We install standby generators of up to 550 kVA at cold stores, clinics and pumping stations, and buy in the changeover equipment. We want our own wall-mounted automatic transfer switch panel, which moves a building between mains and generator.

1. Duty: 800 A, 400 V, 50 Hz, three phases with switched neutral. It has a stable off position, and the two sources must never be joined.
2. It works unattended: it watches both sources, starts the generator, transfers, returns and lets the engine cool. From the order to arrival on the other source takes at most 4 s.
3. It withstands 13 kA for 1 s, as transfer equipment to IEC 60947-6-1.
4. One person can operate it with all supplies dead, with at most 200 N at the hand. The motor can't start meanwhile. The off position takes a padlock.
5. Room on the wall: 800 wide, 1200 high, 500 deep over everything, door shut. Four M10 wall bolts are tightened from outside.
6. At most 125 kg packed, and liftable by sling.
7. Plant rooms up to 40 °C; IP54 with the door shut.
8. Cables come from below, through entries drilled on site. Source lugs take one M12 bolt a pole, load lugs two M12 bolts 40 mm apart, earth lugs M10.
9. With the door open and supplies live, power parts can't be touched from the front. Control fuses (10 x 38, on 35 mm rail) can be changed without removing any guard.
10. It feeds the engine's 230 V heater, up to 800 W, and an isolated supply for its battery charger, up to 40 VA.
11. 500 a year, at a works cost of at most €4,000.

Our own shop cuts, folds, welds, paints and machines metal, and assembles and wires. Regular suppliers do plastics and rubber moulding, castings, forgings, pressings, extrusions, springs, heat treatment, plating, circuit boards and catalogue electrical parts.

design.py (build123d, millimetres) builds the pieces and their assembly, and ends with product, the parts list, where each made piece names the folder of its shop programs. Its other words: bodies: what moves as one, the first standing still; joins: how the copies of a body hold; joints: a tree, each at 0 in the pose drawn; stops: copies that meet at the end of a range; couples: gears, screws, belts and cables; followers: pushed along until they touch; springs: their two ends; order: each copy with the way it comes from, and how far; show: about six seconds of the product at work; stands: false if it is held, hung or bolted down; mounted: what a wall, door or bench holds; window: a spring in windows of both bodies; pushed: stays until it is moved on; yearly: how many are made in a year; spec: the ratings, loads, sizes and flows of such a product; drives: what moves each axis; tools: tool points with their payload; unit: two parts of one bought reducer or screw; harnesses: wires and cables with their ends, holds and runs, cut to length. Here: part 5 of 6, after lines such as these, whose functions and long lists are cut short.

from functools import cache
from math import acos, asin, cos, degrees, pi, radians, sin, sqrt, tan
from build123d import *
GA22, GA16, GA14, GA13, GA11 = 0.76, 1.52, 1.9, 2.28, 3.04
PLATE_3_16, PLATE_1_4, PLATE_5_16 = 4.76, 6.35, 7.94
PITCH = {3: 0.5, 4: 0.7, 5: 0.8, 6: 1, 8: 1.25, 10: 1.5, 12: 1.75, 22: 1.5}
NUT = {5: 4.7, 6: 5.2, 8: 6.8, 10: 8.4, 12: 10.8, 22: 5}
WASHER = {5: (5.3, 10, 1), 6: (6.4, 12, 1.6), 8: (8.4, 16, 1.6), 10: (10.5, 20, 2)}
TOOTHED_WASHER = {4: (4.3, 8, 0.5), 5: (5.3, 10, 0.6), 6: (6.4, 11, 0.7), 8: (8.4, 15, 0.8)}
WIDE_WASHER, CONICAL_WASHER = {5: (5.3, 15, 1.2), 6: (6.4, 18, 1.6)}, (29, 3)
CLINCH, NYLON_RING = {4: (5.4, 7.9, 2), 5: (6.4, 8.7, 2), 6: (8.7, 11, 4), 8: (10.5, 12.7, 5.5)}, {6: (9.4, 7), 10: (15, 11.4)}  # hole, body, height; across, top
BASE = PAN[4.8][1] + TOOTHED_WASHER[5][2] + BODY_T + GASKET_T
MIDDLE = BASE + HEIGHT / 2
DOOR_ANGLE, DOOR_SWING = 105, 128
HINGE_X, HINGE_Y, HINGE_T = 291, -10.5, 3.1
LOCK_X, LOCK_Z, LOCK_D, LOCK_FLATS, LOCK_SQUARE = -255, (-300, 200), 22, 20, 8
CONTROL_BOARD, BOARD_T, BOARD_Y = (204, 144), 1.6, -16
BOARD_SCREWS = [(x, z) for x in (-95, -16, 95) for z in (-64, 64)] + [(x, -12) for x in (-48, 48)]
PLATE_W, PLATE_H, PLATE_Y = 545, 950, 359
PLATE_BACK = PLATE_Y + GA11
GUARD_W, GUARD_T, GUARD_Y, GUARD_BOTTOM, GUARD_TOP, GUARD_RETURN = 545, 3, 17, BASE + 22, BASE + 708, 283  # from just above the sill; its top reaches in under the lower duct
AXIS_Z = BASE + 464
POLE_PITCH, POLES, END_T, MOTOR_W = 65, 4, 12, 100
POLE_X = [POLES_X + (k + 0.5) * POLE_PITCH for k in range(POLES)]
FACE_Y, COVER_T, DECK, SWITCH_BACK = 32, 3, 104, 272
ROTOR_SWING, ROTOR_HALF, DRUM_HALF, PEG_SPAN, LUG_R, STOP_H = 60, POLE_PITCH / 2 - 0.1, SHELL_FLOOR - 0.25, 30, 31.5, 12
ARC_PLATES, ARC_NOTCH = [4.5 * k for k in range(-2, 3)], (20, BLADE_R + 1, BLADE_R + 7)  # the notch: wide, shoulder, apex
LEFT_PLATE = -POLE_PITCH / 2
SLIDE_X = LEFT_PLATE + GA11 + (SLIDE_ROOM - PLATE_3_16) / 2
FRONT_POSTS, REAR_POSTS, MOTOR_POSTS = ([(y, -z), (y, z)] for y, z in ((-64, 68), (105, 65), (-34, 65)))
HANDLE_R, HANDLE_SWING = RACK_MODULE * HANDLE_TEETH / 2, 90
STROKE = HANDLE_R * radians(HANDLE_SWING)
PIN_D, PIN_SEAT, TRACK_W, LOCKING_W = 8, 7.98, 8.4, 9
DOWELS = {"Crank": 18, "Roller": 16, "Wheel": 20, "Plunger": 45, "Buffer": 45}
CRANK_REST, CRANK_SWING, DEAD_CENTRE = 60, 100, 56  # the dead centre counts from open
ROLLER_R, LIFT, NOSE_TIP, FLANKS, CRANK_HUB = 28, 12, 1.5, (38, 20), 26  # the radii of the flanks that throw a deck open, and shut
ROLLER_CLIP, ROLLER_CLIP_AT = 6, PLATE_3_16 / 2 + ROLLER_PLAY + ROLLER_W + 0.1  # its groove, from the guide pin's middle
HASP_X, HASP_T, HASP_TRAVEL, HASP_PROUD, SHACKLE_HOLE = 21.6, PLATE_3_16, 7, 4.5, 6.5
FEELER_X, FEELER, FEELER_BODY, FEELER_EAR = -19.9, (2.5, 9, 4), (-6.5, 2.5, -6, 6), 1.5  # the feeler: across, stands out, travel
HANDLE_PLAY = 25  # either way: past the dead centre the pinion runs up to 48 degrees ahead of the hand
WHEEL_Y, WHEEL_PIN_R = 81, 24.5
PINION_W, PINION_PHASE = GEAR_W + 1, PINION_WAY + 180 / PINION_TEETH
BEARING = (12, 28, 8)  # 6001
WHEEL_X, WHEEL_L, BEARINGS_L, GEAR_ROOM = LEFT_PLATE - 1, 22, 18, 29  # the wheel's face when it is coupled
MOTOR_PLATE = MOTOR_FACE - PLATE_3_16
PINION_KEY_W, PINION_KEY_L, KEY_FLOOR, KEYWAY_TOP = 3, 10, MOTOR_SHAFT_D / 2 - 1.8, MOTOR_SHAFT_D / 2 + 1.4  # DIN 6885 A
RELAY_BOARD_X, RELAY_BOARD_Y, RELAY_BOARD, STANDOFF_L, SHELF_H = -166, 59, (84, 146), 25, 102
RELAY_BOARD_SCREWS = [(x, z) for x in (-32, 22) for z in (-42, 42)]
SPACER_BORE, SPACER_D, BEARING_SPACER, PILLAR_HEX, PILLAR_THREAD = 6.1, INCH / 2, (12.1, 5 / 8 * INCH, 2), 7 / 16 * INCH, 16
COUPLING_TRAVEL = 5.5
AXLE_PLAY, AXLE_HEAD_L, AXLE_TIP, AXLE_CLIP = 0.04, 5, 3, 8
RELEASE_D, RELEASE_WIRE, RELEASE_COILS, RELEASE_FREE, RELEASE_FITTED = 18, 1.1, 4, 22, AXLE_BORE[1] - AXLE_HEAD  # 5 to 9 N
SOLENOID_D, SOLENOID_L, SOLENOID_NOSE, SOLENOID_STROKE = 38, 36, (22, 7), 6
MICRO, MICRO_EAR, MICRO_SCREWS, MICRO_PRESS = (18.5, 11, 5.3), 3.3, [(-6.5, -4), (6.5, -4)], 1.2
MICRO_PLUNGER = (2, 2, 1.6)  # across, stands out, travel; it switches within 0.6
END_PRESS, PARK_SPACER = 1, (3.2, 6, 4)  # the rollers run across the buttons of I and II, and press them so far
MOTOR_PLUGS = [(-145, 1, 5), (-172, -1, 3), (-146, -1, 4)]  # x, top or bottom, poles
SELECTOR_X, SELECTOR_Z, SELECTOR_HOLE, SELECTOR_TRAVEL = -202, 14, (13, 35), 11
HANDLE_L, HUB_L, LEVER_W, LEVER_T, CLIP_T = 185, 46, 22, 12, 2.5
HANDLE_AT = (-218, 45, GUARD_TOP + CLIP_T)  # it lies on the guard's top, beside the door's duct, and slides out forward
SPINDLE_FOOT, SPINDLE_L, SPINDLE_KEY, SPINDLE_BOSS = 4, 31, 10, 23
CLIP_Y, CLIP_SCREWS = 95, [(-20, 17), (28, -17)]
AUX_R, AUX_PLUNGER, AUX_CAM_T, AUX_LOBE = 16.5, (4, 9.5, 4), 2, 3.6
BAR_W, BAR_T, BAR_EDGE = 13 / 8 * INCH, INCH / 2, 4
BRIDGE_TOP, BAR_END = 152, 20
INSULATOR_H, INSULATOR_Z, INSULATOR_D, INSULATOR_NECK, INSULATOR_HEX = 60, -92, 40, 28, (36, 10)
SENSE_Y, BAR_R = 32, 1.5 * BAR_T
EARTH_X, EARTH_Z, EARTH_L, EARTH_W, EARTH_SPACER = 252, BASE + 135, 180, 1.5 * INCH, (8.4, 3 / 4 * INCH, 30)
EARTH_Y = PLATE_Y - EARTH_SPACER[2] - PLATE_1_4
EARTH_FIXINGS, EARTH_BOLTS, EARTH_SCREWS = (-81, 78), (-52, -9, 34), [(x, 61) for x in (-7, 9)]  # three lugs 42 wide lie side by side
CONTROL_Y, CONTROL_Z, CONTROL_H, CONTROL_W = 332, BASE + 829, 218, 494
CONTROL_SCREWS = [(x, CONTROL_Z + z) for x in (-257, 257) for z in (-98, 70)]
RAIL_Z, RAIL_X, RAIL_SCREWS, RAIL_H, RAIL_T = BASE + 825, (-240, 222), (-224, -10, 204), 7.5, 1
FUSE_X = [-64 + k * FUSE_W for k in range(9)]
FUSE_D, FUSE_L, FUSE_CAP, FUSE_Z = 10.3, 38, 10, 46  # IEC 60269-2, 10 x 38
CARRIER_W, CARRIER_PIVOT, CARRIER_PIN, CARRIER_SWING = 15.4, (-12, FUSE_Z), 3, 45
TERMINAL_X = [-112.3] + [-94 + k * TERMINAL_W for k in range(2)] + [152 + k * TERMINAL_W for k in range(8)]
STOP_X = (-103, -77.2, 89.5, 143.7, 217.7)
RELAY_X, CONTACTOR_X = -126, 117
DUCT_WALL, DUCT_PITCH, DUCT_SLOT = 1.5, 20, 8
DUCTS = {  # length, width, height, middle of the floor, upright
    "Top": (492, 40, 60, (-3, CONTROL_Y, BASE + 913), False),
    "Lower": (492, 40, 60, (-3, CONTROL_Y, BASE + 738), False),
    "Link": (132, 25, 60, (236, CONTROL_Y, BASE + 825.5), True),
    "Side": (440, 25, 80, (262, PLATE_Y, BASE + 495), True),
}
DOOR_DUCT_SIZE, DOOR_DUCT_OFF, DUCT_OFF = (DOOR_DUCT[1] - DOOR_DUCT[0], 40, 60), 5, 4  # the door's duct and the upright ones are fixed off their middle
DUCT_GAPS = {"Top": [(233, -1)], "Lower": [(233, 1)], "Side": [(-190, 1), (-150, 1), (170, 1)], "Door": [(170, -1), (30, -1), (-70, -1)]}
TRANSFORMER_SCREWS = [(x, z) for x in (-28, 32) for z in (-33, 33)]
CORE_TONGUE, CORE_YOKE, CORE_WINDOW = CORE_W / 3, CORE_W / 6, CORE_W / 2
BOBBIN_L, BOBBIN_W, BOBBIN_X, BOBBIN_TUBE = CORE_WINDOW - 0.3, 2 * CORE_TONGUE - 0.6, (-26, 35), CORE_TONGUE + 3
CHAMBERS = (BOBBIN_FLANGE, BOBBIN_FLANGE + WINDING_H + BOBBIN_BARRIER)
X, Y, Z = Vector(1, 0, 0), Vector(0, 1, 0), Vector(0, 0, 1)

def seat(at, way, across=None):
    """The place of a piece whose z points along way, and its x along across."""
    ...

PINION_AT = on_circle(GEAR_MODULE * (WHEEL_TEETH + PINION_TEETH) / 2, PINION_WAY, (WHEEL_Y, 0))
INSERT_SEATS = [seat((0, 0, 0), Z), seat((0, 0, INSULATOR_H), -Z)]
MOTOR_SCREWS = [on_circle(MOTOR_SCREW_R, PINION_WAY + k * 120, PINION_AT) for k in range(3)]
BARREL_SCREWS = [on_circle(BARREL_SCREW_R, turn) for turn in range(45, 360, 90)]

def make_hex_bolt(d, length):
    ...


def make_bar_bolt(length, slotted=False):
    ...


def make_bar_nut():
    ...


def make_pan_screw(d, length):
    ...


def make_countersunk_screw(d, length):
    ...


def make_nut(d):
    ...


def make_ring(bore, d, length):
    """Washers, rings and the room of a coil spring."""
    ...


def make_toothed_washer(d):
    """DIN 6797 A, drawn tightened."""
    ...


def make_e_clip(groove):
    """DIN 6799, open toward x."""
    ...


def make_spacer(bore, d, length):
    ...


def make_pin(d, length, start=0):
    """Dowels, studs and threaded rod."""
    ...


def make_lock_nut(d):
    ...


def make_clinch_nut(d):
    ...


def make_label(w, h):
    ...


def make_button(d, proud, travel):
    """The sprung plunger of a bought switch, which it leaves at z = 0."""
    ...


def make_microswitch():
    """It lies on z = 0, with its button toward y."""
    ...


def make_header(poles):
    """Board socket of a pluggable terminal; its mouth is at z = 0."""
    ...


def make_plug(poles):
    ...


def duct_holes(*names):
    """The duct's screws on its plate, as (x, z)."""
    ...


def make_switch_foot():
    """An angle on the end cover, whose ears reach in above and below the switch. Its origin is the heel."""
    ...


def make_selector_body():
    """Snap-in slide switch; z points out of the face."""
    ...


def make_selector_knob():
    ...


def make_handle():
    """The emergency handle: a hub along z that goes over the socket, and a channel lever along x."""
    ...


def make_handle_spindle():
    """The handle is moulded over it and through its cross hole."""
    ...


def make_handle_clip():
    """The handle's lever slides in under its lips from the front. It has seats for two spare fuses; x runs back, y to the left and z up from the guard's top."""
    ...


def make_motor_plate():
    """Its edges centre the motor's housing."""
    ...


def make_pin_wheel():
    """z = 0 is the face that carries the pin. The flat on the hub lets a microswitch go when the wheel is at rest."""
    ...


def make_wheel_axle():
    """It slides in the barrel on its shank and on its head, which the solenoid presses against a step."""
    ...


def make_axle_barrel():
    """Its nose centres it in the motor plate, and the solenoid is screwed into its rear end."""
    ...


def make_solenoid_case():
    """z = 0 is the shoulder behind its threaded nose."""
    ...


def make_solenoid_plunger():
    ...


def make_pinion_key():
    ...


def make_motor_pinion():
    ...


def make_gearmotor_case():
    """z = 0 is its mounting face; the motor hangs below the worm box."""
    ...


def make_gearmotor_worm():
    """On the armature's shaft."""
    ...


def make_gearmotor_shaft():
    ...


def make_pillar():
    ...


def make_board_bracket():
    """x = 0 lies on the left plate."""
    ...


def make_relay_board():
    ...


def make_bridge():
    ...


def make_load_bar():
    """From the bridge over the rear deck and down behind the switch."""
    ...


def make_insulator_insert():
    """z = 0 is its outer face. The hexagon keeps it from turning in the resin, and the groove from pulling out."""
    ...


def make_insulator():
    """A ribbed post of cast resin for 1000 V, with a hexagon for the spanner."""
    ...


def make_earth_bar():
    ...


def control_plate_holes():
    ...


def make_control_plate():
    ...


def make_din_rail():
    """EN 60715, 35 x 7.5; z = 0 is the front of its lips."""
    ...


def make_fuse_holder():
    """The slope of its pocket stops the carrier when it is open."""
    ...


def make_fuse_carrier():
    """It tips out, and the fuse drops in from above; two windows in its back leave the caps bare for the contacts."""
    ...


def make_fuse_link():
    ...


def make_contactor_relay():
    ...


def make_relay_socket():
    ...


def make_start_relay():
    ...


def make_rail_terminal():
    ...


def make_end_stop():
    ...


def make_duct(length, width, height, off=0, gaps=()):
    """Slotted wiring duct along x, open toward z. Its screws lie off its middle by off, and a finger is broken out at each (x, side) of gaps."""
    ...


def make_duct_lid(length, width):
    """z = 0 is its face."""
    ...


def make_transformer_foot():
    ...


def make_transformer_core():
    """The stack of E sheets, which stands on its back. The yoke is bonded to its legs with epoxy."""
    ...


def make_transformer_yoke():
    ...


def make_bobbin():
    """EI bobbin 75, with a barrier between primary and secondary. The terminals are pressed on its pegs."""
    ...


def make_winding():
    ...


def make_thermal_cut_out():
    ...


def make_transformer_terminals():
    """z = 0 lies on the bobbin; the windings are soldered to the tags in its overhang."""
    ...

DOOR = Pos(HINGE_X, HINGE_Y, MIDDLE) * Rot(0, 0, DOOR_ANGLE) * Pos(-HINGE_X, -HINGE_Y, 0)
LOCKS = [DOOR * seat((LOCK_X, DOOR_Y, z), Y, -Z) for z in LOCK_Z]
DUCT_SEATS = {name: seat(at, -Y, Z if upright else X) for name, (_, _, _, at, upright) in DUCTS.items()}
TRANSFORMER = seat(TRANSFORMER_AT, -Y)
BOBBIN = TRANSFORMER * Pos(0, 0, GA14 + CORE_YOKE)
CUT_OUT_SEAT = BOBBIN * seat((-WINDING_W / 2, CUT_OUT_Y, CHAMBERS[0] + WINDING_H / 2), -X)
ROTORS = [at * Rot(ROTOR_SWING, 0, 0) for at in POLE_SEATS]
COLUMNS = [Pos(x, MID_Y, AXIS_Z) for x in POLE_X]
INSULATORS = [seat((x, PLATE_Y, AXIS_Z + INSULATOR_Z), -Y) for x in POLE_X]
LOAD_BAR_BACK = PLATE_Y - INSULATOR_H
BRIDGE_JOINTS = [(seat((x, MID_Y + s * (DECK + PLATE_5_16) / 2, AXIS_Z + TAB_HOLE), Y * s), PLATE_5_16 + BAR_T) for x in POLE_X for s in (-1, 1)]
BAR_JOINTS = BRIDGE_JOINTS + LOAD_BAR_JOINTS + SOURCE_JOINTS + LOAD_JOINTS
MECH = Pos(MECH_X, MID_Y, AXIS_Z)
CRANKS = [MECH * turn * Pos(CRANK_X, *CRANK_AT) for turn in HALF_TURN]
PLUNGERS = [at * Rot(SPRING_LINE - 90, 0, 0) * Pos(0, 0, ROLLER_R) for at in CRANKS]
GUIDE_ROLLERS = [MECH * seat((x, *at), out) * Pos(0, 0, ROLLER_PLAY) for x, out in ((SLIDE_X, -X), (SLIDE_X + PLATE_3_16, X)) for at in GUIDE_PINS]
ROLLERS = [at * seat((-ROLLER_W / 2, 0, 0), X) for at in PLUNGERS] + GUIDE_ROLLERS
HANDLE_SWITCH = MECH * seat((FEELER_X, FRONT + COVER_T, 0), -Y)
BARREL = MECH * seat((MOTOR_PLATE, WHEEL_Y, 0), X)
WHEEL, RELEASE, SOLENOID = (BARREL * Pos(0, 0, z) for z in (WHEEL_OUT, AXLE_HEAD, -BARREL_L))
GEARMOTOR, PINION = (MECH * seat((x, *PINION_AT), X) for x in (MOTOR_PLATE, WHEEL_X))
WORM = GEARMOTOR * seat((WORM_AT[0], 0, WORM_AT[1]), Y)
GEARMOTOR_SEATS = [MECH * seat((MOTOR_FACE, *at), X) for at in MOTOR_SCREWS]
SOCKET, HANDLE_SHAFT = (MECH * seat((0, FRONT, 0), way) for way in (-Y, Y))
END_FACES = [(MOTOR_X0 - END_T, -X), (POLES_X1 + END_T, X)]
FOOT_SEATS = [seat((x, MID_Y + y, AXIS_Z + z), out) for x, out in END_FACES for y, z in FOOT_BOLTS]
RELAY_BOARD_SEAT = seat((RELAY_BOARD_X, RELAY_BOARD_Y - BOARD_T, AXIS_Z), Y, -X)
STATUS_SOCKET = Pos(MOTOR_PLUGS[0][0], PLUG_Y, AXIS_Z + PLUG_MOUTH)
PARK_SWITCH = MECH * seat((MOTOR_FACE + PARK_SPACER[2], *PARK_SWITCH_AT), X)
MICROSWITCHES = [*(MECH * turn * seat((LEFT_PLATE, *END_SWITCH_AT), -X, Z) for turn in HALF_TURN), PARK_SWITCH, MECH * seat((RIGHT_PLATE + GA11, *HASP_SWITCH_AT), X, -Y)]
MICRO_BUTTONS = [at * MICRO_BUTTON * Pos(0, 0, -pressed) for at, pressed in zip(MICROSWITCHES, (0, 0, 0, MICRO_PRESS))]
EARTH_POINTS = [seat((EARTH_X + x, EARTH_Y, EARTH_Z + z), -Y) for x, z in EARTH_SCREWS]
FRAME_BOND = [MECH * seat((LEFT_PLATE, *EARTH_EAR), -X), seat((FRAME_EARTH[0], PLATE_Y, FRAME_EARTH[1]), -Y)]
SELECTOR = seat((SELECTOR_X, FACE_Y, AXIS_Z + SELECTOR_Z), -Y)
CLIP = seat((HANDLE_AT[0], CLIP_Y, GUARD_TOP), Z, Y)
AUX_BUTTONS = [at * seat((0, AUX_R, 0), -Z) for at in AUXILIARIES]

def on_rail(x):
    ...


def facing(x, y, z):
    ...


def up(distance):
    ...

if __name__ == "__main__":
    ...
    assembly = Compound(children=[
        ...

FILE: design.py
        MECH * Pos(MOTOR_PLATE, 0, 0) * make_motor_plate(),  # Motor plate-1
        *[MECH * seat((MOTOR_PLATE, *at), -X) * make_pillar() for at in MOTOR_POSTS + REAR_POSTS],  # Pillar
        GEARMOTOR * make_gearmotor_case(),  # Gearmotor case-1
        GEARMOTOR * make_gearmotor_shaft(),  # Gearmotor shaft-1
        WORM * make_gearmotor_worm(),  # Gearmotor worm-1
        *[at * make_toothed_washer(5) for at in GEARMOTOR_SEATS],  # Gearmotor washer
        *[at * up(TOOTHED_WASHER[5][2]) * make_pan_screw(5, 12) for at in GEARMOTOR_SEATS],  # Gearmotor screw
        PINION * Pos(KEY_FLOOR, 0, -PINION_W / 2) * make_pinion_key(),  # Pinion key-1
        PINION * make_motor_pinion(),  # Motor pinion-1
        WHEEL * make_pin_wheel(),  # Pin wheel-1
        WHEEL * Pos(WHEEL_PIN_R, 0, -11) * make_pin(PIN_D, DOWELS["Wheel"]),  # Wheel pin-1
        BARREL * make_wheel_axle(),  # Wheel axle-1
        *[WHEEL * up(z) * make_ring(BEARING[0], 17, BEARING[2]) for z in (-BEARING[2], -BEARINGS_L)],  # Bearing inner ring
        *[WHEEL * up(z) * make_ring(17.1, BEARING[1], BEARING[2]) for z in (-BEARING[2], -BEARINGS_L)],  # Bearing outer ring
        WHEEL * up(BEARING[2] - BEARINGS_L) * make_ring(*BEARING_SPACER),  # Bearing spacer-1
        WHEEL * make_e_clip(AXLE_CLIP),  # Axle clip-1
        BARREL * make_axle_barrel(),  # Axle barrel-1
        *[BARREL * Pos(*at, PLATE_3_16) * make_countersunk_screw(4, 16) for at in BARREL_SCREWS],  # Barrel screw
        RELEASE * make_ring(RELEASE_D - 2 * RELEASE_WIRE, RELEASE_D, RELEASE_FITTED),  # Release spring-1
        SOLENOID * make_solenoid_case(),  # Solenoid case-1
        SOLENOID * make_solenoid_plunger(),  # Solenoid plunger-1
        MECH * Pos(LEFT_PLATE, 0, 0) * make_board_bracket(),  # Board bracket-1
        *[RELAY_BOARD_SEAT * Pos(x, z, BOARD_T) * make_ring(4, 7.1, STANDOFF_L) for x, z in RELAY_BOARD_SCREWS],  # Board standoff
        RELAY_BOARD_SEAT * make_relay_board(),  # Relay board-1
        *[RELAY_BOARD_SEAT * seat((x, z, 0), -Z) * make_pan_screw(4, 8) for x, z in RELAY_BOARD_SCREWS],  # Relay board screw
        STATUS_SOCKET * make_header(MOTOR_PLUGS[0][2]),  # Status header-1
        STATUS_SOCKET * make_plug(MOTOR_PLUGS[0][2]),  # Status plug-1
        *[at * make_microswitch() for at in MICROSWITCHES],  # Microswitch
        *[at * make_button(*MICRO_PLUNGER) for at in MICRO_BUTTONS],  # Microswitch button
        *[at * Pos(*hole, MICRO_EAR) * make_pan_screw(3, 6) for at in MICROSWITCHES if at is not PARK_SWITCH for hole in MICRO_SCREWS],  # Microswitch screw
        *[PARK_SWITCH * Pos(*hole, -PARK_SPACER[2]) * make_ring(*PARK_SPACER) for hole in MICRO_SCREWS],  # Park switch spacer
        *[PARK_SWITCH * Pos(*hole, MICRO_EAR) * make_pan_screw(3, 12) for hole in MICRO_SCREWS],  # Park switch screw
        SELECTOR * make_selector_body(),  # Selector body-1
        SELECTOR * Pos(0, -SELECTOR_TRAVEL / 2, 0) * make_selector_knob(),  # Selector knob-1
        CLIP * make_handle_clip(),  # Handle clip-1
        *[CLIP * Pos(*at, CLIP_T) * make_pan_screw(5, 12) for at in CLIP_SCREWS],  # Clip screw
        *[CLIP * seat((*at, -GUARD_T), -Z) * make_ring(*WIDE_WASHER[5]) for at in CLIP_SCREWS],  # Clip washer
        *[CLIP * seat((*at, -GUARD_T), -Z) * up(WIDE_WASHER[5][2]) * make_nut(5) for at in CLIP_SCREWS],  # Clip nut
        seat(HANDLE_AT, Z, Y) * make_handle(),  # Emergency handle-1
        seat(HANDLE_AT, Z, Y) * up(SPINDLE_FOOT) * make_handle_spindle(),  # Handle spindle-1
        *[Pos(x, SWITCH_BACK, AXIS_Z) * Rot(0, 90 - 90 * out.X, 0) * make_switch_foot() for x, out in END_FACES],  # Switch foot
        *[at * up(-END_T) * Rot(180, 0, 0) * make_hex_bolt(6, 25) for at in FOOT_SEATS],  # Foot bolt
        *[at * up(GA11) * make_lock_nut(6) for at in FOOT_SEATS],  # Foot nut
        # the bars
        *[at * make_bridge() for at in COLUMNS],  # Bridge bar
        *[at * make_load_bar() for at in COLUMNS],  # Load bar
        *[at * Rot(0, 0, 30) * make_bar_bolt(40, True) for at, _ in BRIDGE_JOINTS],  # Bridge bolt
        *[at * make_bar_bolt(45) for at, _ in BAR_JOINTS[len(BRIDGE_JOINTS):]],  # Bar bolt
        *[at * up(-grip) * Rot(180, 0, 0) * make_bar_nut() for at, grip in BAR_JOINTS],  # Bar nut
        *[at * Pos(0, SENSE_Y, BRIDGE_TOP + BAR_T) * make_pan_screw(5, 10) for at in COLUMNS],  # Tap screw
        *[at * make_insulator() for at in INSULATORS],  # Insulator
        *[at * end * make_insulator_insert() for at in INSULATORS for end in INSERT_SEATS],  # Insulator insert
        *[seat((x, y, AXIS_Z + INSULATOR_Z), out) * make_ring(*WASHER[10]) for y, out in ((PLATE_BACK, Y), (LOAD_BAR_BACK - BAR_T, -Y)) for x in POLE_X],  # Insulator washer
        *[seat((x, PLATE_BACK + WASHER[10][2], AXIS_Z + INSULATOR_Z), Y) * make_hex_bolt(10, 20) for x in POLE_X],  # Insulator foot bolt
        *[facing(x, LOAD_BAR_BACK - BAR_T - WASHER[10][2], AXIS_Z + INSULATOR_Z) * make_hex_bolt(10, 30) for x in POLE_X],  # Insulator head bolt
        Pos(EARTH_X, EARTH_Y, EARTH_Z) * make_earth_bar(),  # Earth bar-1
        *[facing(EARTH_X, PLATE_Y, EARTH_Z + z) * make_spacer(*EARTH_SPACER) for z in EARTH_FIXINGS],  # Earth spacer
        *[facing(EARTH_X, EARTH_Y, EARTH_Z + z) * make_hex_bolt(8, 50) for z in EARTH_FIXINGS],  # Earth bar bolt
        *[seat((EARTH_X, PLATE_BACK, EARTH_Z + z), Y) * make_clinch_nut(8) for z in EARTH_FIXINGS],  # Earth bar nut
        *[seat((EARTH_X, EARTH_Y + PLATE_1_4, EARTH_Z + z), Y) * make_hex_bolt(10, 30) for z in EARTH_BOLTS],  # Earth terminal bolt
        *[facing(EARTH_X, EARTH_Y, EARTH_Z + z) * make_ring(*WASHER[10]) for z in EARTH_BOLTS],  # Earth terminal washer
        *[facing(EARTH_X, EARTH_Y - WASHER[10][2], EARTH_Z + z) * make_nut(10) for z in EARTH_BOLTS],  # Earth terminal nut
        *[at * make_toothed_washer(5) for at in EARTH_POINTS],  # Earth screw washer
        *[at * up(TOOTHED_WASHER[5][2]) * make_pan_screw(5, 10) for at in EARTH_POINTS],  # Earth screw
        *[at * seat((0, 0, -GA11), -Z) * make_clinch_nut(8) for at in FRAME_BOND],  # Frame bond nut
        *[at * make_toothed_washer(8) for at in FRAME_BOND],  # Frame bond washer
        *[at * up(TOOTHED_WASHER[8][2]) * make_hex_bolt(8, 16) for at in FRAME_BOND],  # Frame bond bolt
        # the controls
        Pos(0, CONTROL_Y, CONTROL_Z) * make_control_plate(),  # Control plate-1
        *[seat((x, CONTROL_Y + GA13, z), Y) * make_clinch_nut(5) for x, z in control_plate_holes()],  # Control clinch nut
        *[facing(x, PLATE_Y - GA13, z) * make_ring(*WASHER[6]) for x, z in CONTROL_SCREWS],  # Control plate washer
        *[facing(x, PLATE_Y - GA13 - WASHER[6][2], z) * make_hex_bolt(6, 12) for x, z in CONTROL_SCREWS],  # Control plate screw
        on_rail(0) * make_din_rail(),  # DIN rail-1
        *[facing(x, CONTROL_Y - RAIL_T, RAIL_Z) * make_ring(*WIDE_WASHER[5]) for x in RAIL_SCREWS],  # Rail washer
        *[facing(x, CONTROL_Y - RAIL_T - WIDE_WASHER[5][2], RAIL_Z) * make_pan_screw(5, 10) for x in RAIL_SCREWS],  # Rail screw
        *[on_rail(x) * make_fuse_holder() for x in FUSE_X],  # Fuse holder
        *[on_rail(x) * make_fuse_carrier() for x in FUSE_X],  # Fuse carrier
        *[on_rail(x) * seat((0, -FUSE_L / 2, FUSE_Z), Y) * make_fuse_link() for x in FUSE_X],  # Fuse link
        *[on_rail(x) * make_rail_terminal() for x in TERMINAL_X],  # Rail terminal
        *[on_rail(x) * make_end_stop() for x in STOP_X],  # End stop
        on_rail(CONTACTOR_X) * make_contactor_relay(),  # Contactor relay-1
        on_rail(RELAY_X) * make_relay_socket(),  # Relay socket-1
        on_rail(RELAY_X) * make_start_relay(),  # Start relay-1
        DUCT_SEATS["Top"] * make_duct(*DUCTS["Top"][:3], gaps=DUCT_GAPS["Top"]),  # Top duct-1
        DUCT_SEATS["Lower"] * make_duct(*DUCTS["Lower"][:3], gaps=DUCT_GAPS["Lower"]),  # Lower duct-1
        DUCT_SEATS["Link"] * make_duct(*DUCTS["Link"][:3], DUCT_OFF),  # Link duct-1
        DUCT_SEATS["Side"] * make_duct(*DUCTS["Side"][:3], DUCT_OFF, DUCT_GAPS["Side"]),  # Side duct-1
        *[DUCT_SEATS[name] * up(DUCTS[name][2]) * make_duct_lid(*DUCTS[name][:2]) for name in ("Top", "Lower")],  # Cross duct lid
        DUCT_SEATS["Link"] * up(DUCTS["Link"][2]) * make_duct_lid(*DUCTS["Link"][:2]),  # Link duct lid-1
        DUCT_SEATS["Side"] * up(DUCTS["Side"][2]) * make_duct_lid(*DUCTS["Side"][:2]),  # Side duct lid-1
        *[facing(x, DUCTS[name][3][1] - DUCT_WALL, z) * make_pan_screw(5, 10) for name in DUCTS for x, z in duct_holes(name)],  # Duct screw
        facing(-101, PLATE_Y, BASE + 618) * make_label(92, 35),  # Plate label-1
        facing(197, PLATE_Y, BASE + 65) * make_label(56, 60),  # Earth label-1
        facing(218, PLATE_Y, BASE + 104) * make_label(18, 16),  # Earth bar label-1
        facing(-264, PLATE_Y - GA13, BASE + 835) * make_label(16, 74),  # Serial label-1
        # the transformer
        TRANSFORMER * make_transformer_foot(),  # Transformer foot-1
        TRANSFORMER * up(GA14) * make_transformer_core(),  # Transformer core-1
        BOBBIN * make_bobbin(),  # Bobbin-1
        BOBBIN * up(CHAMBERS[0]) * make_winding(),  # Primary winding-1
        BOBBIN * up(CHAMBERS[1]) * make_winding(),  # Secondary winding-1
        CUT_OUT_SEAT * make_thermal_cut_out(),  # Thermal cut-out-1
        BOBBIN * up(CORE_WINDOW) * make_transformer_yoke(),  # Transformer yoke-1
        BOBBIN * up(CORE_WINDOW + CORE_YOKE) * make_label(21, 73),  # Voltage label-1
        BOBBIN * up(BOBBIN_L) * make_transformer_terminals(),  # Transformer terminals-1
        *[TRANSFORMER * Pos(x, z, GA14) * make_pan_screw(4, 8) for x, z in TRANSFORMER_SCREWS],  # Transformer screw
    ])


# ---------------------------------------------------------------- the product

GREY, ZINC, DARK, BLACK = "#c4c3bc paint", "zinc steel", "#4b4e50 plastic", "black plastic"
DUCT_GREY, LIGHT, GREEN, YELLOW = "#8b8c8a plastic", "#cfcecb plastic", "#5da56e plastic", "#e8b419 plastic"
GALVANISED, NYLON, CASE_STEEL = "galvanised steel DX51D", "PA6-GF30 V0", "case-hardening steel 16MnCr5"
LOCK_UNIT = "quarter-turn lock, double-bit 3 mm, housing M22 x 18, with O-ring"
MOTOR_UNIT = "motor 220 V DC 120 W for short duty, with worm gearbox 25:1, 135 rpm, 8.5 N m, 20 N m peak, self-locking, with suppressor"
SOLENOID_UNIT = "tubular push solenoid 220 V DC 45 W for short duty, stroke 6, 25 N, nose M22 x 1.5, with leads"
SELECTOR_UNIT = "snap-in slide switch 250 V 3 A, two positions"
AUXILIARY_UNIT = "auxiliary contact block 1 NO, 250 V 6 A, switch with spring return"
MICRO_UNIT = "sealed microswitch 1 NO, 12 V 1 A, with spring return and leads"
FEELER_UNIT = "plunger switch 1 NC, 12 V 1 A, with spring return and leads"
FUSE_UNIT = "DIN rail fuse holder 10x38, 690 V, with a fuse of 0.25 to 4 A in its carrier"
RELAY_UNIT = "interface relay 12 V DC, two changeover contacts 8 A, on DIN rail socket"


def made(material, finish, *names, **more):
    return {name: {"folder": name.lower().replace(" ", "_"), "material": material, "finish": finish, **more} for name in names}


def bought(what, *names, **more):
    return {name: {"bought": what, **more} for name in names}


def thread(d, start, end, male=False):
    return {"male": male, "d": d, "pitch": PITCH[d], "from": [0, 0, start], "to": [0, 0, end]}


def some(name, count, first=1):
    return [f"{name}-{k}" for k in range(first, first + count)]


def nth(name, count, k):
    """The k-th set of count copies, from 1."""
    return some(name, count, (k - 1) * count + 1)


def point(place, x=0, y=0, z=0):
    return [round(v, 3) for v in (place * Pos(x, y, z)).position]


def heading(place, x=0, y=0, z=1):
    return [round(v, 6) for v in (place * Pos(x, y, z)).position - place.position]


def put(copies, way=None, travel=None, **more):
    step = {"put": [copies] if isinstance(copies, str) else list(copies), **more}
    if way is not None:
        step["from"] = list(way)
    if travel:
        step["travel"] = travel
    return step


def stack(way, *layers):
    return [put(layer, way) for layer in layers]


def clear_of(size, steps):
    """A step that names no travel starts as far off as the assembly is large."""
    return [{"travel": size, **step} if "from" in step else step for step in steps]


def group(name, *steps, size=150):
    return {"group": name, "steps": clear_of(size, steps)}


def microswitch(k):
    return [f"Microswitch-{k}", f"Microswitch button-{k}"]


def bar_joint(k, bolt, away=None):
    """The bolt from one side of joint k, the nut from the other; away is the way to the nut where it is hemmed in."""
    out, nut = Vector(heading(BAR_JOINTS[k - 1][0])), f"Bar nut-{k}"
    return [put(bolt, out), put(nut, -out) if away is None else put(nut, path=[list(out * -17.5), list(away)])]


PIECES = {
    **made("steel DC01", GREY, "Wrapper", "Roof", "Floor", "Gland plate", "Door"),
    **made("mild steel S235", GREY, "Hinge knuckle", "Wall lug", "Lifting lug"),
    **made("zinc", ZINC, "Handle socket"),
    **made("mild steel S235", ZINC, "Lock cam", "Switch foot", "Motor plate"),
    **made("steel C45", ZINC, "Hinge leaf", "Left plate", "Middle plate"),
    **made("alloy steel 42CrMo4", ZINC, "Hinge pin"),
    **made(GALVANISED, ZINC, "Mounting plate", "Control plate", "Riser", "Guard bracket", "Board bracket"),
    **made("structural steel S355", ZINC, "Right plate", "Abutment", "Drive disc", "Padlock hasp"),
    **made("free-cutting steel 11SMnPb30", ZINC, "Plate spacer", "Long spacer", "Short spacer", "Motor spacer", "Bearing spacer", "Pillar", "Arm sleeve", "Cam sleeve"),
    **made(CASE_STEEL, "blackened steel", "Cam slide", "Rack", "Snap cam", "Roller", "Guide pin"),
    **made("alloy steel 42CrMo4", "blackened steel", "Motor pinion", "Pin wheel", "Pinion shaft", "Handle pinion", "Crank arm", "Wheel axle"),
    **made("steel C45", "blackened steel", "Crank shaft", "Plunger", "Handle spindle"),
    **made("steel DC01", ZINC, "Arc plate"),
    **made("spring steel", "blackened steel", "Snap spring", "Centring spring", "Hasp spring", "Release spring"),
    **made("stainless spring steel 301", "stainless steel", "Contact spring", flexible=True),
    **made("copper ETP", "copper", "Bridge bar", "Load bar", "Earth bar"),
    **made("copper ETP", "silver", "Terminal", "Source terminal", "Fixed contact", "Contact blade"),
    **made("brass C360", "brass", "Earth spacer", "Bearing block", "Axle barrel", "Insulator insert"),
    **made("cast epoxy", "#8e2a1e plastic", "Insulator"),
    **made("steel DC01", "steel", "Transformer foot"),
    **made("grain-oriented electrical steel", "electrical steel", "Transformer core", "Transformer yoke"),
    **made("copper winding", "copper", "Primary winding", "Secondary winding"),
    **made(NYLON, "#bdb283 plastic", "Bobbin"),
    **made(NYLON, DARK, "Left shell", "Right shell", "Pole end cover", "Motor end cover", "Mechanism housing"),
    **made(NYLON, "#454e4e plastic", "Mechanism cover"),
    **made("PC V0", DARK, "Pole cover", "Motor housing"),
    **made("PC V0", "#b9b9b7 plastic", "Window liner"),
    **made("PC", "clear", "Guard", "Window pane", "Display window", "Source barrier"),
    **made("filament-wound GRP", "#b9b36a plastic", "Rod sleeve"),
    **made("BMC", "#2e2f30 plastic", "Rotor"),
    **made("vulcanised fibre", "#8a3b2a plastic", "Chute cheek"),
    **made("PA6-GF30", BLACK, "Emergency handle"),
    **made("PA6", DARK, "Handle clip"),
    **made("PA6-GF30", LIGHT, "Auxiliary cam"),
    **made("ABS V0", LIGHT, "Vent frame", "Vent grille"),
    **made("PC-ABS V0", BLACK, "Controller bezel", "Controller cover", "Controller clamp"),
    **made("silicone", "grey rubber", "Keypad"),
    **made("rubber FKM", "black rubber", "Rotor cushion"),
    **made("felt", "white felt", "Filter mat"),  # polyester filter fleece G3
    **made("foam", "black rubber", "Door seal", "Bezel gasket", "Vent gasket", "Gland gasket"),  # closed-cell EPDM, drawn unsqueezed
    **made("FR4", "green plastic", "Relay board", "Controller board"),
    **bought("hexagon bolt M12x45, 8.8, with captive conical washer", "Bar bolt", finish=ZINC, material="steel", grams=65, threads=[thread(12, 0, -42, True)]),
    **bought("slotted hexagon bolt M12x40, 8.8, with captive conical washer", "Bridge bolt", finish=ZINC, material="steel", grams=61, threads=[thread(12, 0, -37, True)]),
    **bought("hexagon nut M12 with captive conical washer", "Bar nut", finish=ZINC, material="steel", grams=27, threads=[thread(12, 0, CONICAL_WASHER[1] + NUT[12])]),
    **bought("ISO4017 M10x20", "Insulator foot bolt"),
    **bought("ISO4017 M10x30", "Insulator head bolt", "Earth terminal bolt"),
    **bought("ISO7089 M10", "Insulator washer", "Earth terminal washer"),
    **bought("ISO4032 M10", "Earth terminal nut"),
    **bought("ISO4017 M8x16", "Frame bond bolt"),
    **bought("ISO4017 M8x20", "Riser bolt"),
    **bought("ISO4017 M8x50", "Earth bar bolt"),
    **bought("ISO7089 M8", "Plate washer", "Riser washer"),
    **bought("ISO4032 M8", "Plate nut", "Riser nut"),
    **bought("self-clinching nut M8", "Earth bar nut", "Frame bond nut", finish=ZINC, material="steel", grams=3.6, threads=[thread(8, -0.9, CLINCH[8][2])]),
    **bought("ISO4017 M6x12", "Guard screw", "Control plate screw"),
    **bought("ISO4017 M6x25", "Foot bolt"),
    **bought("ISO4762 M6x65", "Front frame screw"),
    **bought("ISO4762 M6x100", "Rear frame screw"),
    **bought("ISO7045 M6x16", "End cover screw"),
    **bought("ROD M6x290", "Tie rod"),
    **bought("STUD M6x50", "Motor stud"),
    **bought("CLINCH M6", "Clinch nut", "Guard clinch nut", "Plate clinch nut"),
    **bought("CLINCH M5", "Duct clinch nut", "Control clinch nut"),
    **bought("CLINCH M4", "Transformer clinch nut"),
    **bought("ISO7089 M6", "Tie rod washer", "Control plate washer"),
    **bought("toothed lock washer DIN 6797 A 8.4", "Frame bond washer", finish=ZINC, material="spring steel", grams=0.6),
    **bought("toothed lock washer DIN 6797 A 6.4", "Earth stud washer", finish=ZINC, material="spring steel", grams=0.3),
    **bought("toothed lock washer DIN 6797 A 5.3", "Earth screw washer", "Gland plate washer", "Gearmotor washer", "Lock cam washer", finish=ZINC, material="spring steel", grams=0.2),
    **bought("toothed lock washer DIN 6797 A 4.3", "Socket lock washer", "Sensing washer", finish=ZINC, material="spring steel", grams=0.1),
    **bought("wide washer DIN 9021 5.3", "Rail washer", "Clip washer", finish=ZINC, material="steel", grams=1.5),
    **bought("wide washer DIN 9021 6.4", "Guard washer", finish=ZINC, material="steel", grams=2.8),
    **bought("ISO4032 M6", "Earth stud nut", "Earth lug nut", "Bracket nut"),
    **bought("ISO7040 M6", "Tie rod nut", "Frame nut", "Foot nut"),
    **bought("ISO7045 M5x12", "Gearmotor screw", "Clip screw"),
    **bought("ISO7045 M5x10", "Lock cam screw", "Tap screw", "Earth screw", "Rail screw", "Duct screw"),
    **bought("ISO4032 M5", "Door duct nut", "Conduit nut", "Clip nut"),
    **bought("ISO7045 M4x8", "Relay board screw", "Transformer screw"),
    **bought("ISO7045 M4x12", "Socket screw"),
    **bought("ISO10642 M4x12", "Block screw"),
    **bought("ISO10642 M4x16", "Barrel screw"),
    **bought("ISO4017 M4x8", "Sensing screw"),
    **bought("STANDOFF M4x25", "Board standoff"),
    **bought("ISO7045 M3x5", "Hinge screw"),
    **bought("ISO7045 M3x6", "Microswitch screw"),
    **bought("ISO7045 M3x12", "Park switch screw"),
    **bought("plain spacer 3.2 x 6 x 4", "Park switch spacer", finish="brass", material="brass", grams=0.7),
    **bought("TAPPING 4.8x16", "Gland plate screw"),
    **bought("TAPPING 3.9x13", "Controller clamp screw"),
    **bought("TAPPING 2.9x9.5", "Controller board screw", "Auxiliary screw", "Barrier screw"),
    **bought("TAPPING 2.2x6.5", "Mechanism cover screw", "Handle switch screw"),
    **bought("coiled pin ISO 8751 5 x 26", "Contact pin", finish="stainless steel", material="stainless steel", grams=2),  # 5.2 across when free; drawn as a plain tube, closed by its seat
    **{f"{name} pin": {"bought": f"hardened dowel pin ISO 8734 8 m6 x {length}", "finish": "steel", "material": "bearing steel 100Cr6", "grams": round(0.39 * length, 1)}
       for name, length in DOWELS.items()},
    **bought("parallel key DIN 6885 A 3 x 3 x 10", "Pinion key", finish="steel", material="steel C45", grams=0.7),
    **bought("BEARING 6001", "Bearing inner ring", "Bearing outer ring"),
    **bought("drawn cup needle roller bearing HK 0808", "Needle bearing", finish="steel", material="bearing steel 100Cr6", grams=2.7),
    **bought(f"DIN6799 {ROLLER_CLIP}", "Roller clip"),
    **bought(f"DIN6799 {AXLE_CLIP}", "Axle clip"),
    **bought("buffer ring 7.8 x 16 x 8, polyurethane 70 Shore D", "Buffer", finish="#c9a24a plastic", material="TPU", grams=1.5),
    **bought("flanged plain bush 12 x 14 x 4, of bearing polymer for 80 MPa", "Crank bush", finish=DARK, material="PA6-GF30", grams=0.5),
    **bought("flanged plain bush 16 x 18 x 4, of bearing polymer for 80 MPa", "Front bush", finish=DARK, material="PA6-GF30", grams=0.6),
    **bought("weld stud M8x30", "Plate stud", finish=ZINC, material="mild steel S235", grams=11, threads=[thread(8, 2, 30, True)]),
    **bought("weld stud M6x12", "Bracket stud", finish=ZINC, material="mild steel S235", grams=2.6, threads=[thread(6, 1, 12, True)]),
    **bought("weld stud M6x16", "Earth stud", finish="copper", material="mild steel S235", grams=3.4, threads=[thread(6, 1, 16, True)]),
    **bought("weld stud M5x10", "Door duct stud", "Conduit stud", finish=ZINC, material="mild steel S235", grams=1.5, threads=[thread(5, 1, 10, True)]),
    **bought(LOCK_UNIT, "Lock housing", finish="chrome", material="zinc", grams=36, threads=[thread(LOCK_D, 0, 18, True)]),
    **bought(LOCK_UNIT, "Lock spindle", finish="chrome", material="zinc", grams=19, threads=[thread(5, 24.5, 13)]),
    **bought("lock nut M22x1.5", "Lock nut", finish=ZINC, material="steel", grams=10, threads=[thread(LOCK_D, 0, NUT[LOCK_D])]),
    **bought(MOTOR_UNIT, "Gearmotor case", finish=ZINC, material="steel", grams=1500,
             threads=[{**thread(5, 0, 0), "from": [y - PINION_AT[0], z - PINION_AT[1], 0], "to": [y - PINION_AT[0], z - PINION_AT[1], -12]} for y, z in MOTOR_SCREWS]),
    **bought(MOTOR_UNIT, "Gearmotor shaft", finish="steel", material="steel", grams=115),
    **bought(MOTOR_UNIT, "Gearmotor worm", finish="steel", material="steel", grams=45),
    **bought(SOLENOID_UNIT, "Solenoid case", finish=ZINC, material="steel", grams=230, threads=[thread(SOLENOID_NOSE[0], 0, SOLENOID_NOSE[1], True)]),
    **bought(SOLENOID_UNIT, "Solenoid plunger", finish="steel", material="steel", grams=36),
    **bought(SELECTOR_UNIT, "Selector body", finish=DARK, material="PA6", grams=8),
    **bought(SELECTOR_UNIT, "Selector knob", finish=LIGHT, material="PA6", grams=2),
    **bought(AUXILIARY_UNIT, "Auxiliary contact", finish="#5d6062 plastic", material="PA6", grams=25),
    **bought(AUXILIARY_UNIT, "Auxiliary plunger", finish=GREEN, material="PA6", grams=0.2),
    **bought(MICRO_UNIT, "Microswitch", finish=BLACK, material="PA6", grams=1.5),
    **bought(MICRO_UNIT, "Microswitch button", finish=LIGHT, material="PA6", grams=0.02),
    **bought(FEELER_UNIT, "Handle switch", finish=BLACK, material="PA6", grams=1.5),
    **bought(FEELER_UNIT, "Handle switch button", finish=BLACK, material="PA6", grams=0.06),
    **bought("thermal cut-out 130 C, 250 V 2 A, sleeved, with leads", "Thermal cut-out", finish="white plastic", material="PBT", grams=1),
    **bought("DIN rail 35 x 7.5, 462 long", "DIN rail", finish=ZINC, material="steel", grams=165),
    **bought(FUSE_UNIT, "Fuse holder", finish=LIGHT, material="PA6", grams=50),
    **bought(FUSE_UNIT, "Fuse carrier", finish=LIGHT, material="PA6", grams=8),
    **bought(FUSE_UNIT, "Fuse link", finish="white plastic", material="porcelain", grams=8),
    **bought("DIN rail screw terminal 6 mm2, 800 V", "Rail terminal", finish="#6f706c plastic", material="PA6", grams=14),
    **bought("DIN rail end stop", "End stop", finish="#3c3d3c plastic", material="PA6", grams=9),
    **bought("contactor relay 2 NO + 2 NC, coil 230 V 2 W", "Contactor relay", finish="#6a6b6d plastic", material="PA6", grams=270),
    **bought(RELAY_UNIT, "Relay socket", finish="#3f7fc0 plastic", material="PA6", grams=45),
    **bought(RELAY_UNIT, "Start relay", finish="white plastic", material="PC", grams=20),
    **bought("transformer screw terminal block with solder tags, 6 poles, 4 mm2, 800 V", "Transformer terminals", finish="#e2571f plastic", material="PA6", grams=40),
    **{f"{name} duct": {"bought": f"slotted wiring duct {w} x {h}, {length} long", "finish": DUCT_GREY, "material": "PVC", "grams": round(0.0018 * length * (w + 2 * h))}
       for name, (length, w, h, *_) in {**DUCTS, "Door": DOOR_DUCT_SIZE}.items()},
    **{f"{name} duct lid": {"bought": f"wiring duct lid {w}, {length} long", "finish": DUCT_GREY, "material": "PVC", "grams": round(0.0026 * length * w)}
       for name, (length, w, *_) in {"Cross": DUCTS["Top"], "Link": DUCTS["Link"], "Side": DUCTS["Side"], "Door": DOOR_DUCT_SIZE}.items()},
    **bought("board header, pitch 5.08, 5 poles", "Status header", finish=GREEN, material="PA6", grams=2.5),
    **bought("screw terminal plug, pitch 5.08, 5 poles", "Status plug", finish=GREEN, material="PA6", grams=8.5),
    **bought("graphic LCD module 128 x 64, 5 V 0.5 W", "Display", finish="#9fb08a plastic", material="glass", grams=70),
    **bought("self-adhesive warning triangle 90", "Warning sign", finish=YELLOW, material="PVC", grams=1),
    **bought("self-adhesive safety notice 150 x 174", "Door label", finish=YELLOW, material="PVC", grams=7),
    **bought("self-adhesive safety notice 92 x 35", "Plate label", finish=YELLOW, material="PVC", grams=1),
    **bought("self-adhesive earth sign 56 x 60", "Earth label", finish="white plastic", material="PVC", grams=1),
    **bought("self-adhesive earth sign 18 x 16", "Earth bar label", finish=YELLOW, material="PVC", grams=0.1),
    **bought("self-adhesive label 16 x 74", "Serial label", finish="white plastic", material="PET", grams=0.3),
    **bought("self-adhesive label 63 x 12", "Name strip", finish="white plastic", material="PET", grams=0.2),
    **bought("self-adhesive label 22 x 30", "Type label", finish="white plastic", material="PET", grams=0.2),
    **bought("self-adhesive label 47 x 65", "Instruction label", finish=DARK, material="PET", grams=0.8),
    **bought("self-adhesive label 21 x 73", "Voltage label", finish="white plastic", material="PET", grams=0.4),
    **bought("cable clamp for corrugated conduit 35, hinged, with a foot for M5", "Conduit clamp", finish=BLACK, material="PA6", grams=5),
    **bought("self-adhesive cable tie mount 19 x 19", "Tie mount", finish=BLACK, material="PA6", grams=1),
    **bought("self-adhesive rating plate 70 x 58", "Rating plate", finish="#55575a plastic", material="PET", grams=1),
    **bought("self-adhesive diagram sheet A4", "Diagram sheet", finish="white plastic", material="PET", grams=15),
}

DECKS, FUSES = {"I": 1, "II": 2}, range(1, len(FUSE_X) + 1)

BUTTONS = {  # the plunger, its place and travel, and what presses it
    **{f"switch {name}": (f"Microswitch button-{k}", at, [end + MICRO_PRESS * (name == "hasp") for end in (-MICRO_PLUNGER[2], 0)], cam)
       for k, (name, at, cam) in enumerate(zip((*DECKS, "rest", "hasp"), MICRO_BUTTONS, ("Roller-3", "Roller-4", "Pin wheel-1", "Padlock hasp-1")), 1)},
    **{f"auxiliary {deck}": (f"Auxiliary plunger-{k}", AUX_BUTTONS[k - 1], [-AUX_PLUNGER[2], 0], f"Auxiliary cam-{k}") for deck, k in DECKS.items()},
}
BODIES = {
    "cabinet": ["Wrapper-1"],
    "door": ["Door-1", "Door seal-1", *some("Hinge knuckle", 3), *some("Lock housing", 2), *some("Lock nut", 2), *some("Door duct stud", 2), *some("Door duct nut", 2),
             "Door duct-1", "Door duct lid-1", "Rating plate-1", "Diagram sheet-1", "Door label-1", "Tie mount-3", "Conduit clamp-2",
             "Earth stud-3", "Earth stud washer-3", "Earth stud nut-3", "Earth lug nut-3",
             "Controller bezel-1", "Bezel gasket-1", "Display window-1", "Display-1", "Keypad-1", "Controller board-1", *some("Controller board screw", len(BOARD_SCREWS)),
             "Controller cover-1", *some("Controller clamp", 4), *some("Controller clamp screw", 4)],
    **{f"lock {k}": [f"Lock spindle-{k}", f"Lock cam-{k}", f"Lock cam washer-{k}", f"Lock cam screw-{k}"] for k in (1, 2)},
    "selector": ["Selector knob-1"],
    **{f"fuse {k}": [f"Fuse carrier-{k}", f"Fuse link-{k}"] for k in FUSES},
    "motor": ["Gearmotor shaft-1", "Pinion key-1", "Motor pinion-1"],
    "worm": ["Gearmotor worm-1"],
    "solenoid": ["Solenoid plunger-1"],
    "coupling": ["Wheel axle-1", *some("Bearing inner ring", 2), "Bearing spacer-1", "Axle clip-1"],
    "hasp": ["Padlock hasp-1"],
    "handle switch": ["Handle switch button-1"],
    "pin wheel": ["Pin wheel-1", "Wheel pin-1", *some("Bearing outer ring", 2)],
    "cam slide": ["Cam slide-1", "Rack-1", *some("Guide pin", 2), *some("Roller clip", 4)],
    **{f"guide roller {k}": [f"Roller-{k + 2}", f"Needle bearing-{k + 2}"] for k in range(1, len(GUIDE_ROLLERS) + 1)},
    "handle pinion": ["Handle pinion-1", "Centring spring-1"],
    "handle shaft": ["Pinion shaft-1", "Handle socket-1", "Socket lock washer-1", "Socket screw-1"],
    **{f"crank {deck}": [f"{name}-{k}" for name in ("Crank shaft", "Crank arm", "Arm sleeve", "Snap cam", "Cam sleeve", "Crank pin", "Drive disc")] for deck, k in DECKS.items()},
    **{f"plunger {deck}": [f"Plunger-{k}", f"Roller pin-{k}", f"Plunger pin-{k}"] for deck, k in DECKS.items()},
    **{f"roller {deck}": [f"Roller-{k}", f"Needle bearing-{k}"] for deck, k in DECKS.items()},
    **{f"contacts {deck}": nth("Rotor", POLES, k) + nth("Contact pin", POLES, k) + nth("Contact blade", 2 * POLES, k) + nth("Contact spring", 2 * POLES, k) + [f"Auxiliary cam-{k}"]
       for deck, k in DECKS.items()},
    **{name: [button] for name, (button, *_) in BUTTONS.items()},
}

ALL_POLES, ALL_ENDS, ALL_ROLLERS, FOUR = range(1, 2 * POLES + 1), range(1, 4 * POLES + 1), range(1, len(ROLLERS) + 1), range(1, 5)
TERMINALS = [f"{name}-{k}" for k in ALL_POLES for name in ("Terminal", "Source terminal")]
SHELLS = some("Left shell", 2 * POLES) + some("Right shell", 2 * POLES)
RAIL_DEVICES = some("Rail terminal", len(TERMINAL_X)) + some("End stop", len(STOP_X)) + ["Contactor relay-1"]
CLINCHED = {"Mounting plate-1": some("Plate clinch nut", 4) + some("Duct clinch nut", len(duct_holes("Side"))) + some("Transformer clinch nut", 4) + some("Earth bar nut", 2) + ["Frame bond nut-2"],
            "Control plate-1": some("Control clinch nut", len(control_plate_holes()))}
LIDS = [("Cross duct lid-1", "Top duct-1"), ("Cross duct lid-2", "Lower duct-1"), ("Link duct lid-1", "Link duct-1"), ("Side duct lid-1", "Side duct-1"), ("Door duct lid-1", "Door duct-1")]
JOINS = [
    # TIG seams, and capacitor-discharge studs
    *[["Wrapper-1", copy, "weld"] for copy in ("Roof-1", "Floor-1", *some("Wall lug", 4), *some("Lifting lug", 2), *some("Plate stud", 4), *some("Bracket stud", 4), *some("Earth stud", 2), "Conduit stud-1")],
    *[["Door-1", copy, "weld"] for copy in (*some("Hinge knuckle", 3), *some("Door duct stud", 2), "Earth stud-3")],
    ["Transformer foot-1", "Transformer core-1", "weld"],
    *[[copy, "Door-1", "glue"] for copy in ("Door seal-1", "Rating plate-1", "Diagram sheet-1", "Door label-1")],
    ["Tie mount-3", "Door-1", "glue"], ["Tie mount-4", "Board bracket-1", "glue"],
    *[[copy, "Mounting plate-1", "glue"] for copy in ("Plate label-1", "Earth label-1", "Earth bar label-1", *some("Tie mount", 2))],
    ["Warning sign-1", "Guard-1", "glue"], ["Serial label-1", "Control plate-1", "glue"], ["Voltage label-1", "Transformer yoke-1", "glue"],
    ["Name strip-1", "Mechanism cover-1", "glue"], ["Instruction label-1", "Motor housing-1", "glue"], *[[copy, "Mechanism housing-1", "glue"] for copy in some("Type label", 2)],
    ["Thermal cut-out-1", "Primary winding-1", "glue"],
    *[[copy, "Bobbin-1", "glue"] for copy in ("Primary winding-1", "Secondary winding-1", "Transformer core-1")],  # by the impregnating varnish
    ["Transformer yoke-1", "Transformer core-1", "glue"], ["Transformer terminals-1", "Bobbin-1", "press"],  # the yoke is bonded with epoxy
    *[[f"Insulator-{k}", insert, "overmould"] for k in FOUR for insert in nth("Insulator insert", 2, k)],
    # Self-clinching nuts, studs and standoffs, and the bushes, are drawn without their knurl or oversize
    *[[f"Guard clinch nut-{k}", f"Guard bracket-{k}", "press"] for k in FOUR],
    *[[nut, plate, "press"] for plate, nuts in CLINCHED.items() for nut in nuts],
    *[[f"Hinge pin-{k}", f"Hinge leaf-{k}", "press"] for k in (1, 2, 3)],
    *[[f"Vent gasket-{k}", f"Vent frame-{k}", "glue"] for k in FOUR],
    *[[f"Vent frame-{k}", "Wrapper-1", "snap"] for k in FOUR],
    *[[f"Vent grille-{k}", f"Vent frame-{k}", "snap"] for k in FOUR],
    # Silver-brazed by torch at the slot alone, with neck and tab in water-cooled jaws, so that these stay hard
    *[[f"Fixed contact-{k}", terminal, "solder"] for k, terminal in enumerate(TERMINALS, 1)],
    *[[cushion, shell, "glue"] for k, shell in enumerate(SHELLS, 1) for cushion in nth("Rotor cushion", 2, k)],
    *[[plate, cheek, "press"] for k in ALL_ENDS for plate in nth("Arc plate", len(ARC_PLATES), k) for cheek in nth("Chute cheek", 2, k)],
    *[[f"Contact pin-{k}", f"Rotor-{k}", "press"] for k in ALL_POLES],
    *[[f"Pole cover-{k}", f"{side} shell-{k}", "snap"] for k in FOUR for side in ("Left", "Right")],
    ["Rack-1", "Cam slide-1", "braze"],
    *[[copy, "Cam slide-1", "press"] for copy in some("Guide pin", 2)],
    *[[f"Needle bearing-{k}", f"Roller-{k}", "press"] for k in ALL_ROLLERS],
    *[[f"Buffer-{k}", f"Buffer pin-{k}", "press"] for k in FOUR],
    *[[f"{name}-{k}", f"Crank shaft-{k}", "press"] for k in (1, 2) for name in ("Crank arm", "Snap cam", "Drive disc")],
    *[[f"{a}-{k}", f"{b}-{k}", "press"] for k in (1, 2) for a, b in (("Crank pin", "Crank arm"), ("Roller pin", "Plunger"), ("Plunger pin", "Plunger"))],
    *[[copy, "Right plate-1", "press"] for copy in some("Clinch nut", 4) + nth("Crank bush", 2, 1) + some("Buffer pin", 4)],
    *[[copy, "Middle plate-1", "press"] for copy in nth("Crank bush", 2, 2)],
    *[[copy, "Left plate-1", "press"] for copy in (*some("Motor stud", 2), "Frame bond nut-1")],
    ["Front bush-1", "Mechanism cover-1", "press"],
    *[[copy, "Pin wheel-1", "press"] for copy in ("Wheel pin-1", *some("Bearing outer ring", 2))],
    *[[copy, "Gearmotor shaft-1", "press"] for copy in ("Pinion key-1", "Motor pinion-1")],
    *[[copy, "Board bracket-1", "press"] for copy in some("Board standoff", 4)],
    ["Status header-1", "Relay board-1", "solder"], ["Status plug-1", "Status header-1", "press"],  # its sprung contacts hold the plug, and it pulls off by hand
    ["Display-1", "Controller board-1", "solder"],
    *[[f"Auxiliary cam-{k}", f"Rotor-{POLES * k}", "press"] for k in (1, 2)],
    ["Display window-1", "Controller bezel-1", "glue"],
    ["Selector body-1", "Motor housing-1", "snap"],
    ["Emergency handle-1", "Handle spindle-1", "overmould"],
    ["Emergency handle-1", "Handle clip-1", "snap"],
    *[[copy, "DIN rail-1", "snap"] for copy in (*RAIL_DEVICES, *some("Fuse holder", len(FUSE_X)), "Relay socket-1")],
    *[[lid, duct, "snap"] for lid, duct in LIDS],
]


def hinge(name, at, axis, on="cabinet", **more):
    return {"name": name, "type": "hinge", "on": on, "moves": name, "at": at, "axis": list(axis), **more}


def slide(name, at, axis, on="cabinet", **more):
    return {**hinge(name, at, axis, on, **more), "type": "slide"}


# Positive travel of pin wheel, cam slide, handle pinion and handle shaft leads to I (mains, front deck), negative to II
JOINTS = [
    hinge("door", [HINGE_X, HINGE_Y, MIDDLE], Z, range=[-DOOR_ANGLE, DOOR_SWING - DOOR_ANGLE], holds_by="hand"),
    *[hinge(f"lock {k}", point(at), heading(at), "door", range=[0, 90], after={"door": -DOOR_ANGLE}, holds_by=[f"Lock housing-{k}", f"Lock spindle-{k}"]) for k, at in enumerate(LOCKS, 1)],
    slide("selector", point(SELECTOR), Z, range=[0, SELECTOR_TRAVEL], holds_by=["Selector body-1", "Selector knob-1"]),
    *[hinge(f"fuse {k}", point(on_rail(x), 0, *CARRIER_PIVOT), X, range=[0, CARRIER_SWING], holds_by=[f"Fuse holder-{k}", f"Fuse carrier-{k}"]) for k, x in zip(FUSES, FUSE_X)],
    slide("solenoid", point(SOLENOID), X, range=[0, COUPLING_TRAVEL]),
    slide("coupling", point(BARREL), X, range=[0, COUPLING_TRAVEL]),
    hinge("pin wheel", point(WHEEL), X, "coupling", range=[-360, 360], after={"solenoid": COUPLING_TRAVEL}),  # it has no stop: the relay board turns it once for each step
    hinge("motor", point(GEARMOTOR), X),
    hinge("worm", point(WORM), Z),
    slide("hasp", point(MECH, HASP_X), -Y, range=[0, HASP_TRAVEL]),
    slide("handle switch", point(HANDLE_SWITCH), Y, range=[0, FEELER[2]]),
    slide("cam slide", point(MECH, SLIDE_X), -Z, range=[-STROKE, STROKE]),
    *[hinge(f"guide roller {k}", point(at), X, "cam slide") for k, at in enumerate(GUIDE_ROLLERS, 1)],
    hinge("handle pinion", point(SOCKET), -Y, range=[-HANDLE_SWING, HANDLE_SWING]),
    hinge("handle shaft", point(SOCKET), -Y, "handle pinion", range=[-HANDLE_PLAY, HANDLE_PLAY]),
    *[joint for deck, at, plunger in zip(DECKS, CRANKS, PLUNGERS) for joint in (
        hinge(f"crank {deck}", point(at), -X, range=[0, CRANK_SWING]),
        hinge(f"contacts {deck}", point(at, POLE_PITCH), -X, range=[0, ROTOR_SWING]),
        slide(f"plunger {deck}", point(plunger), heading(plunger), range=[-0.3, LIFT + 0.3]),
        hinge(f"roller {deck}", point(plunger), X, f"plunger {deck}"))],
    *[slide(name, point(at), heading(at), range=travel) for name, (_, at, travel, _) in BUTTONS.items()],
]

INWARD, OUTWARD = heading(DOOR, 0, 1, 0), heading(DOOR, 0, -1, 0)
ALONG_BLADE, OFF_THE_WALL = heading(ROTORS[0]), [[-30, 0, 0], [0, -350, 0]]
